Hello,

We sell table games to toy shops and schools, and we would like you to design a new one for us. It is a ball game of skill. The player spreads and closes two rods by hand so that a loose ball rolls toward them, seemingly uphill, and then drops into one of six scoring places. The farther it climbs, the higher the score. We expect to sell 20,000 a year.

It is for ages six and up, played indoors on an ordinary table. Each hand works its own rod, and guiding the ball should take no more than about 5 N per hand. The track must visibly climb toward the player, by at least 10 mm. The ball must be able to drop at every scoring place, land quietly, and stay there until it is picked out with the fingers. When the rods are closed it should roll back to the start by itself.

The game, with its rods and ball, must stay within 570 mm long, 200 mm wide and 100 mm high, and weigh no more than 0.9 kg.

Children lean on things. The game stands loose on the table, and 15 N pressed down on the end of one rod, anywhere in its swing, must not tip it. With the game held down, the end of a rod must take 50 N across it in any direction without staying bent. ASTM F963 applies: anything fitted over a rod's end must stand a pull of 67 N, and edges must be safe to handle.

We ship it as a kit. The buyer should be able to put it together at home with one ordinary hand tool.

Kind regards

The designer's answer:

**What has to be settled**

The ball must gain distance while its track climbs. The loads are the ball's weight (1.3 N), 5 N per hand in play, 15 N down on a loose game, 50 N across a rod's end, and a 67 N pull along it.

**1. Making a ball roll up a rising track**

A ball between two rods sinks as they part. Its centre stands h = √((R + r)² − (s/2)²) above the rods' axes, where s is their spacing. I take a stock 31.75 mm steel ball, 4.5 mm rods and pivots 23 mm apart. Then h = √(18.125² − 11.5²) = 14.0 mm at the start, and zero at a spacing of 36.25 mm, where the ball falls through.

That sink pays for the climb. The rods rise 2.06°, or 13.5 mm from the start to the nearest well. At 4° they would rise 26 mm, nearly twice what the ball can sink. A 25.4 mm ball sinks only √(14.95² − 11.5²) = 9.6 mm. At a working spacing of 34 mm the ball has sunk about 8 mm, so the hands supply the rest by squeezing. That is the skill.

**2. Rods hinged at the far end, free at the near end**

Each rod turns on its own upright screw in the far wall and lies in a long slot in the near wall.

- *Far end.* A rod in a plain hole would need about 6.2 mm of hole to swing 8° in a 12 mm wall, and nothing would hold it against the 67 N pull. Instead, a pressed eye sits in a 9.5 mm high slot, with a 3.5 mm screw across it. The screw's head seats in the wall, so it cannot clamp the eye. The screw bites 12.75 mm into the wood below. The wall is 61 mm high, since at 56 mm the returning ball would meet it only about 0.25 mm below the start of its rounded top edge. In the higher wall a 30 mm screw would bite only 7.75 mm, so the pivot screws are 35 mm long.
- *Near end.* Two slots with a divider would leave at most 4.5 mm of wood between the closed rods. One 128 mm slot avoids that weak post. Its round ends stop the rods at 6.2° outward. Inward, they close until their caps meet.

The slot floors are 37.25 and 53.25 mm above the table, which sets the slope.

**3. Six wells where the ball can fall**

At full spread the rods let the ball through from 62 mm in front of the pivots. The near wall stops it at 423 mm. That leaves 361 mm for six wells, about 60 mm each, and I set the pitch at 61 mm.

Each well is 34.5 mm across and 14 mm deep, with a 1 mm felt pad. The ball then stands 18.75 mm proud, enough to grip. Over the far well its top is about 4 mm below the rods, so they can close above it.

**4. A narrow board on a wide foot**

A board as wide as the near wall, 180 mm, would weigh about 0.95 kg in beech (1,325 cm³ × 0.72 g/cm³) and break the mass limit alone. The board is therefore 68 × 18 mm, and only the near wall is wide.

A spread rod's end lies 66 mm off centre. On a foot as narrow as the board, about 6 N there would tip the game sideways. The 180 mm wall keeps that point within the width of its foot.

Weight also helps. A moulded shell with half the wood's mass would tip forward at about 13 N. Solid beech stays down to about 20 N, and it holds screws directly.

**5. Rods that survive a yank**

The slot's inner edge is 440 mm from the pivot and the cap's tip 505.5 mm, so 50 N acts on a 65.5 mm lever. In 4.5 mm wire the stress is 50 × 65.5 / 8.95 = 366 MPa. Bright-drawn S355 wire yields at about 520 MPa. A 4 mm rod would see 521 MPa, right at that limit. Nickel-chrome plating keeps the steel clean under damp hands.

**6. Caps that stay on**

Each PVC cap is glued over 14 mm of full-diameter rod. The shear is 67 / (π × 4.5 × 14) = 0.34 MPa. A 1 mm vent lets the air out as the cap goes on.

**Making 20,000 a year**

- **Board:** beech strip moulded to one section, crosscut, wells routed and their rims rounded, end pilots drilled in a jig. The pilots end about 9 mm from the nearest well.
- **Walls:** routed from 12 mm planed beech, slot edges rounded, grain along the slots so the strips above them are strong. The pivot wall is then stood up and drilled from its top edge.
- **Side rails:** beech strip, moulded and crosscut.
- **Wood finish:** red-brown stain and lacquer.
- **Rods:** wire straightened and cut, one end pressed, pierced and trimmed round, the other chamfered; polished and plated.
- **Caps:** injection moulded, with 0.5° draft and an even wall.
- **Pads:** die-cut from adhesive-backed felt.
- **Bought:** the ball, four 3.5 × 35 screws for end grain, two 3.5 × 35 pivot screws and the rails' screws.

**Putting it together**

1. At the factory, glue the caps on and stick the pads in.
2. Screw the pivot wall to the board.
3. Screw the front wall on, tightening on a flat table, then the side rails.
4. Feed each rod, eye first and flush side down, through the long slot into the short one.
5. Drive the pivot screws and check that the rods swing.
6. Lay the ball on the rods.

**Check against the brief**

The model below still lacks the side rails and the stronger rods called for here; it must not be released without them.

- **20,000 a year:** every process is a repeat one; output rates to be tested.
- **Drop at all six places:** met. The clear gap is about 38 mm over the far well and wider over the others.
- **5 N per hand:** to be tested. At 34 mm spacing over the nearest well the ball pushes each rod with 0.64 × 17 / 6.3 = 1.7 N, about 1.4 N at the hand. It passes 5 N only in the last few tenths of a millimetre before the ball drops.
- **Climb of 10 mm:** met, 14.4 mm over the ball's run.
- **Quiet landing:** to be tested.
- **Stays put and lifts out:** met for a ball in a well.
- **Rolls back:** met. On closed rods the ball's centre falls all the way to the pivot wall, by 14.4 + 3.2 = 17.6 mm, since the rods also draw together toward the player.
- **Size:** met. 511 mm long over the caps, 180 mm wide, and 88 mm high over the ball at its highest.
- **Mass:** to be weighed with the side rails. Without them, wood 0.47 kg, rods 0.13, ball 0.13 and small parts make about 0.75 kg; I budget 0.77 kg.
- **15 N on a rod's end:** met; about 20 N lifts the far end.
- **50 N across a rod's end:** met, 366 MPa against a yield of about 520 MPa.
- **67 N pull:** to be tested on glued samples. The eye sees only 67 / 8.64 = 7.8 MPa.
- **Safe edges:** to be tested. The walls' outlines are eased to R1 and screw heads sit 1.5 mm deep. Fingers reach into the wells and slots, where square edges could scrape them, so the well rims and slot edges are rounded to R1 too, which costs some more routing. The ball is small enough to need a small-ball warning.
- **One tool:** met; all screws, the rails' included, are to take a No. 2 cross-head driver.

**Weak spots**

- About 42 N on the middle of a rod brings it to its yield (42 × 440 / 4 / 8.95 = 516 MPa), and a leaning child can press harder. This stays open: the rods must be made thicker or of stronger wire before release, for a load there that I have still to ask you for.
- Keeping a missed ball from leaving the game is not met. A ball that lands on the 24.5 mm of flat board between wells can roll off the side. With both rods swung to one side, it can even drop 11.5 + 423 × tan 6.2° − 18.1 = 39 mm off centre, beyond the board's edge at 34 mm. Falling from a table it can hurt a child's foot, so a low rail must stand on the table along each side, from the pivot wall out to the near wall's end. Drop trials must set its height, lower than the rods and within the 0.13 kg still free, and a fixing must be worked out for its slanting ends at both walls.
- The returning ball meets the pivot wall about 5.25 mm below the start of its rounded top edge. Hard returns need testing.
- The walls are butted and screwed without dowels, so the buyer must set them flush.
- The eye has a right way up.

design.py (build123d, millimetres) builds the pieces and their assembly, and ends with product, the parts list, where each made piece names the folder of its shop programs. Its other words: bodies: what moves as one, the first standing still; joins: how the copies of a body hold; joints: a tree, each at 0 in the pose drawn; after: joints that move first; holds_by: the pair that keeps a setting, or hand, or load; loose: taken away before the rest moves; stops: copies that meet at the end of a range; order: each copy with the way it comes from, and how far; show: about six seconds of the product at work; slack: loose by nature, but captive; carries: the load of its use; yearly: how many are made in a year; spec: the ratings, loads, sizes and flows of such a product; turn: leaves its place by turning.

FILE: design.py
"""Two-rod uphill ball game: spreading the rods rolls a steel ball up toward the player, over six wells."""
from math import asin, atan, cos, degrees, radians, sin, sqrt, tan

from build123d import *


# Frame of beech, stained red-brown and lacquered; y = 0 is the outer face of the front wall
LENGTH, WALL_T = 457, 12
BOARD_L, BOARD_W = LENGTH - 2 * WALL_T, 68
BOARD_T = 18
FRONT_W, FRONT_H = 180, 80
PIVOT_W, PIVOT_H = BOARD_W, 61  # the returning ball meets it well below its rounded top edge
EDGE_R, CORNER_R = 1, 1.5
SLOT_H = 9.5
LONG_SLOT_L, LONG_SLOT_Z = 128, 58
SHORT_SLOT_L, SHORT_SLOT_Z = 40, 42

# Wells, from the player's end of the board
WELLS, WELL_D, WELL_DEPTH = 6, 34.5, 14
FIRST_WELL, WELL_PITCH = 42.5, 61
WELL_Y = [FIRST_WELL + i * WELL_PITCH for i in range(WELLS)]
PAD_D, PAD_Z = WELL_D - 1, BOARD_T - WELL_DEPTH
PAD_T = 1

# Countersunk wood screws 3.5, yellow zinc, with a 90 degree head and a No. 2 cross recess
SCREW_D, HEAD_D = 3.5, 7
RECESS_L, RECESS_W, RECESS_DEPTH = 4, 0.8, 2
SEAT_D, SEAT_DEPTH = 8, 1  # each head is sunk in a short bore above its cone
SUNK = SEAT_DEPTH + (SEAT_D - HEAD_D) / 2
FRAME_SCREW_L, PIVOT_SCREW_L = 35, 35  # the frame's go into end grain
CLEAR_D, PILOT_D = 3.8, 2.5
FRAME_PILOT, PIVOT_PILOT = 27, 38  # depths
FRAME_X, FRAME_Z = 23, BOARD_T / 2
PIVOT_X, PIVOT_Y = 11.5, LENGTH - WALL_T / 2
SIDES = (-1, 1)

# Rods, caps and ball
ROD_D, ROD_L = 4.5, 504  # length from the eye's centre
ROD_CHAMFER = 0.5  # under the cap
EYE_W, EYE_T, EYE_HOLE = 8.8, 1.8, 4
EYE_R = EYE_W / 2  # the tip is trimmed round about the hole, so that no corner swings into the slot's end
EYE_FLAT, EYE_BLEND = 3, 1.2 * ROD_D  # the flat runs on past the hole's centre, then blends into the round
CAP_D, CAP_L, CAP_R, CAP_DRAFT = 7, 16, 0.6, 0.5
CAP_BORE, CAP_END = ROD_D + 0.1, 1.5  # the bore at its floor, with room for cyanoacrylate
VENT_D = 1
BALL_D = 31.75  # 1 1/4 inch steel ball

# Each rod lies on the floors of both slots, and swings from the long slot's round end until the caps meet
SPAN = PIVOT_Y - WALL_T
REACH = SPAN + EDGE_R  # from the pivots to where the long slot's floor carries the rods
SLOPE = degrees(atan((LONG_SLOT_Z - SHORT_SLOT_Z) / (REACH + EYE_R)))
EYE_Z = SHORT_SLOT_Z - SLOT_H / 2 + ROD_D / 2 + EYE_R * tan(radians(SLOPE))
SPREAD = degrees(atan(((LONG_SLOT_L - SLOT_H) / 2 - PIVOT_X) / REACH))
SWING = SPREAD + degrees(asin(sin(radians(SPREAD)) + (2 * PIVOT_X - CAP_D) / ROD_L))


def make_board():
    """Underside on z = 0, the player's end at y = 0."""
    with BuildPart() as board:
        with BuildSketch(Plane.XZ):
            RectangleRounded(BOARD_W, BOARD_T, EDGE_R, align=(Align.CENTER, Align.MIN))
        extrude(amount=-BOARD_L)
        with Locations([(0, y, BOARD_T) for y in WELL_Y]):
            Hole(WELL_D / 2, WELL_DEPTH)  # blind, with a flat floor under the felt
        fillet(board.faces().sort_by(Axis.Z)[-1].inner_wires().edges(), EDGE_R)  # the wells' rims, where fingers reach in
        for y, outward in ((0, -1), (BOARD_L, 1)):
            with Locations([Plane((side * FRAME_X, y, FRAME_Z), z_dir=(0, outward, 0)) for side in SIDES]):
                Hole(PILOT_D / 2, FRAME_PILOT)
    return board.part


def screw_seat(depth):
    """A clearance hole down from z = 0, with the sunk seat of the head."""
    r, rim = CLEAR_D / 2, SEAT_D / 2
    with BuildPart() as seat:
        with BuildSketch(Plane.XZ):
            Polygon((0, 0), (0, -depth), (r, -depth), (r, r - rim - SEAT_DEPTH), (rim, -SEAT_DEPTH), (rim, 0), align=None)
        revolve()
    return seat.part


def wall(width, height, slot_length, slot_z):
    """An end wall, lying with its outer face up on z = 0 and its foot at y = 0."""
    seat = screw_seat(WALL_T)
    with BuildPart() as plate:
        with BuildSketch():
            RectangleRounded(width, height, CORNER_R, align=(Align.CENTER, Align.MIN))
        extrude(amount=-WALL_T)
        fillet(plate.faces().filter_by(Plane.XY).edges(), EDGE_R)
        with BuildSketch(), Locations((0, slot_z)):
            SlotOverall(slot_length, SLOT_H)
        extrude(amount=-WALL_T, mode=Mode.SUBTRACT)
        # The slot's edges, on both faces
        fillet([edge for face in plate.faces().filter_by(Plane.XY) for edge in face.inner_wires().edges()], EDGE_R)
        with Locations([(side * FRAME_X, FRAME_Z) for side in SIDES]):
            add(seat, mode=Mode.SUBTRACT)
    return plate.part


def make_front_wall():
    return wall(FRONT_W, FRONT_H, LONG_SLOT_L, LONG_SLOT_Z)  # the rising rods slide on the slot's rounded inner edge


def make_pivot_wall():
    """The pivot screws pass freely through the strip above the slot, and bite in the wood below it."""
    plate = wall(PIVOT_W, PIVOT_H, SHORT_SLOT_L, SHORT_SLOT_Z)  # screwed to the board from behind
    seat = screw_seat(PIVOT_H - SHORT_SLOT_Z)
    with BuildPart() as pivot_wall:
        add(plate)
        with Locations([Plane((side * PIVOT_X, PIVOT_H, -WALL_T / 2), z_dir=(0, 1, 0)) for side in SIDES]):
            add(seat, mode=Mode.SUBTRACT)
            Hole(PILOT_D / 2, PIVOT_PILOT)
    return pivot_wall.part


def make_rod():
    """Along +x from the eye's centre. The eye is pressed flush with the underside, and lies on the slot's floor."""
    neck = Plane.YZ.offset(EYE_FLAT + EYE_BLEND)
    with BuildPart() as rod:
        with BuildSketch(Plane.YZ.offset(EYE_FLAT)), Locations((0, (EYE_T - ROD_D) / 2)):
            Rectangle(EYE_W, EYE_T)
        with BuildSketch(neck):
            with BuildLine():
                for corner in range(45, 360, 90):
                    CenterArc((0, 0), ROD_D / 2, corner, 90)
            make_face()
        loft()
        with BuildSketch(neck):
            Circle(ROD_D / 2)
        extrude(amount=ROD_L - neck.origin.X)
        chamfer(rod.edges().sort_by(Axis.X)[-1], ROD_CHAMFER)
        with BuildSketch(Plane.XY.offset(-ROD_D / 2)):
            Circle(EYE_R)
            split(bisect_by=Plane.YZ, keep=Keep.BOTTOM)
            Rectangle(EYE_FLAT, EYE_W, align=(Align.MIN, Align.CENTER))
            Circle(EYE_HOLE / 2, mode=Mode.SUBTRACT)
        extrude(amount=EYE_T)
    return rod.part


def make_cap():
    """Mouth on z = 0. The hole in its end lets the air out as it is pushed on."""
    with BuildPart() as cap:
        with BuildSketch():
            Circle(CAP_D / 2)
        extrude(amount=CAP_L, taper=CAP_DRAFT)
        fillet(cap.edges().sort_by(Axis.Z)[-1], CAP_R)
        with BuildSketch(Plane.XY.offset(CAP_L - CAP_END)):
            Circle(CAP_BORE / 2)
        extrude(amount=-CAP_L, taper=-CAP_DRAFT, mode=Mode.SUBTRACT)
        Hole(VENT_D / 2)
    return cap.part


def make_pad():
    with BuildPart() as pad:
        with BuildSketch():
            Circle(PAD_D / 2)
        extrude(amount=PAD_T)
    return pad.part


def make_screw(length):
    """Top of the head on z = 0, the point toward -z."""
    r, point = SCREW_D / 2, 1.2 * SCREW_D
    with BuildPart() as screw:
        with BuildSketch(Plane.XZ):
            Polygon((0, 0), (0, -length), (r, point - length), (r, r - HEAD_D / 2), (HEAD_D / 2, 0), align=None)
        revolve()
        with BuildSketch(Plane.XZ, Plane.YZ):
            Polygon((-RECESS_L / 2, 0), (0, -RECESS_DEPTH), (RECESS_L / 2, 0), align=None)
        extrude(amount=RECESS_W / 2, both=True, mode=Mode.SUBTRACT)
    return screw.part


def make_ball():
    with BuildPart() as ball:
        Sphere(BALL_D / 2)
    return ball.part


FRONT = Rot(90, 0, 0)
BACK = Pos(0, LENGTH, 0) * Rot(90, 180, 0)
RODS = [Pos(side * PIVOT_X, PIVOT_Y, EYE_Z) * Rot(-SLOPE, 0, side * SPREAD - 90) for side in SIDES]
BALL_AT = Vector(0, WALL_T + WELL_Y[-1], PAD_Z + PAD_T + BALL_D / 2)  # at rest in the far well

if __name__ == "__main__":
    rod, cap, pad = make_rod(), make_cap(), make_pad()
    frame_screw, pivot_screw = make_screw(FRAME_SCREW_L), make_screw(PIVOT_SCREW_L)
    assembly = Compound(children=[
        Pos(0, WALL_T, 0) * make_board(),  # Board-1
        FRONT * make_front_wall(),  # Front wall-1
        BACK * make_pivot_wall(),  # Pivot wall-1
        *[Pos(0, WALL_T + y, PAD_Z) * pad for y in WELL_Y],  # Pad
        *[end * Pos(side * FRAME_X, FRAME_Z, -SUNK) * frame_screw for end in (FRONT, BACK) for side in SIDES],  # Frame screw
        *[Pos(side * PIVOT_X, PIVOT_Y, PIVOT_H - SUNK) * pivot_screw for side in SIDES],  # Pivot screw
        *[place * rod for place in RODS],  # Rod
        *[place * Pos(ROD_L + CAP_END - CAP_L, 0, 0) * Rot(0, 90, 0) * cap for place in RODS],  # Cap
        Pos(BALL_AT) * make_ball(),  # Ball-1
    ])

# Play
UP = Vector(0, sin(radians(SLOPE)), cos(radians(SLOPE)))  # square to the plane in which the rods swing
OUT = Vector(0, -UP.Z, UP.Y)  # up that plane, toward the player
ARC = 20000
START, FINISH = WALL_T / 2 + BALL_D / 2, SPAN - BALL_D / 2  # the ball against each wall, from the pivots
BEST = SPAN - FIRST_WELL  # over the well that scores most
RELEASE = BALL_D + ROD_D  # spacing of the rods at which the ball falls
# A winning run, which climbs to rest: distance from the pivots, and the rods' spacing under the ball
RUN = [(START + 1, 2 * PIVOT_X), (35, 26), (75, 30.5), (145, 32.5), (235, 33.5), (320, 34), (378, 34), (BEST, 34)]


def ball_at(y, z):
    turn = asin((BALL_AT.Y - y) / ARC)
    return {"ball.turn": degrees(turn), "ball.slide": z - BALL_AT.Z + ARC * (1 - cos(turn))}


def riding(distance, spacing, lift=0.2):
    """Ball and rods, with the ball so far from the pivots and the rods so far apart under it."""
    height = sqrt(max(RELEASE**2 - spacing**2, 0)) / 2 + lift
    centre = Vector(0, PIVOT_Y, EYE_Z) + OUT * distance + UP * height
    closed = SPREAD - degrees(atan((spacing / 2 - PIVOT_X) / distance))
    return {"left": closed, "right": closed, **ball_at(centre.Y, centre.Z)}


product = {
    "name": "Two-rod uphill ball game",
    "yearly": 20000,
    "pieces": {
        "Board": {"folder": "board", "material": "beech", "finish": "mahogany"},
        "Front wall": {"folder": "front_wall", "material": "beech", "finish": "mahogany"},
        "Pivot wall": {"folder": "pivot_wall", "material": "beech", "finish": "mahogany"},
        "Rod": {"folder": "rod", "material": "structural steel S355", "finish": "chrome"},
        "Cap": {"folder": "cap", "material": "PVC", "finish": "black plastic"},
        "Pad": {"folder": "pad", "material": "felt", "finish": "#157a38 felt"},
        "Frame screw": {"bought": f"WOOD {SCREW_D}x{FRAME_SCREW_L}", "finish": "brass"},
        "Pivot screw": {"bought": f"WOOD {SCREW_D}x{PIVOT_SCREW_L}", "finish": "brass"},
        "Ball": {"bought": f"BALL {BALL_D}", "finish": "chrome"},
    },
    "bodies": {"frame": ["Board-1"], "left rod": ["Rod-1", "Cap-1"], "right rod": ["Rod-2", "Cap-2"], "ball": ["Ball-1"]},
    "joins": [*[[f"Pad-{i + 1}", "Board-1", "glue"] for i in range(WELLS)],
              ["Cap-1", "Rod-1", "glue"], ["Cap-2", "Rod-2", "glue"]],
    "joints": [
        # Each eye has play on its upright screw, and is captive between the floor and the roof of the short slot.
        {"name": "left", "type": "hinge", "on": "frame", "moves": "left rod",
         "at": RODS[0].position, "axis": UP, "range": [0, SWING], "holds_by": "hand", "slack": True},
        {"name": "right", "type": "hinge", "on": "frame", "moves": "right rod",
         "at": RODS[1].position, "axis": -UP, "range": [0, SWING], "holds_by": "hand", "slack": True},
        {"name": "ball", "type": "turn-slide", "on": "frame", "moves": "ball", "loose": True,
         "at": BALL_AT - (0, 0, ARC), "axis": [0, 0, 1], "about": [1, 0, 0], "after": {"ball.slide": 55},
         "range": {"slide": [0, 60], "turn": [ball_at(PIVOT_Y - d, 0)["ball.turn"] for d in (START, FINISH)]}},
    ],
    "stops": [
        {"joint": "left", "at": 0, "between": ["Rod-1", "Front wall-1"]},
        {"joint": "right", "at": 0, "between": ["Rod-2", "Front wall-1"]},
        {"joint": "left", "at": SWING, "between": ["Cap-1", "Cap-2"]},
        {"joint": "right", "at": SWING, "between": ["Cap-2", "Cap-1"]},
    ],
    "order": [
        *[{"group": f"capped rod {i + 1}", "steps": [
            {"put": [f"Rod-{i + 1}"]}, {"put": [f"Cap-{i + 1}"], "from": Plane(place).x_dir, "travel": 20}]} for i, place in enumerate(RODS)],
        {"put": ["Board-1"]},
        {"put": [f"Pad-{i + 1}" for i in range(WELLS)], "from": [0, 0, 1], "travel": 20},
        {"put": ["Pivot wall-1"], "from": [0, 1, 0], "travel": 20},
        {"put": ["Frame screw-3", "Frame screw-4"], "from": [0, 1, 0], "travel": 40},
        {"put": ["Front wall-1"], "from": [0, -1, 0], "travel": 20},
        {"put": ["Frame screw-1", "Frame screw-2"], "from": [0, -1, 0], "travel": 40},
        *[{"put": [f"@capped rod {i + 1}"], "from": OUT, "travel": LENGTH + 10,
           "turn": {"at": RODS[i].position, "axis": UP, "angle": -side * SPREAD}} for i, side in enumerate(SIDES)],
        {"put": ["Pivot screw-1", "Pivot screw-2"], "from": [0, 0, 1], "travel": 40},
        {"put": ["Ball-1"], "from": [0, 0, 1], "travel": 80},
    ],
    "show": [
        {"move": {"ball.slide": 55}, "seconds": 0.6},  # picked out of its well
        {"move": {**riding(*RUN[0], lift=15), "left": SWING / 2, "right": SWING / 2}, "seconds": 0.8},  # the caps meet
        {"move": riding(*RUN[0]), "seconds": 0.4},  # laid on the closed rods
        *[{"move": riding(*place), "seconds": 0.45, "steady": True} for place in RUN[1:]],  # spread, then squeezed
        {"move": riding(BEST, RELEASE + 1.5, lift=5), "seconds": 0.15, "steady": True},
        {"move": ball_at(PIVOT_Y - BEST, BALL_AT.Z), "seconds": 0.25},  # dropped into the best well
        {"move": {"left": 0, "right": 0}, "seconds": 0.7},
    ],
    "carries": [{"on": ["Rod-1", "Rod-2"], "newtons": 1.3}],  # the ball's weight
    "spec": {"size": [None, FRONT_W, FRONT_H], "grams": 770,
             "loads": [{"joint": "left", "newtons": 5}, {"joint": "right", "newtons": 5},  # the most in play, against the loose ball
                       {"on": "Cap-1", "newtons": 50, "way": [-1, 0, 0]},  # fingers' full force: against the slot's end,
                       {"on": "Cap-2", "newtons": 50, "way": [0, 0, -1]},  # and down on the slot's floor
                       {"on": "Cap-2", "newtons": 67, "way": Plane(RODS[1]).x_dir}]},  # ASTM F963's pull on a protective cap
}
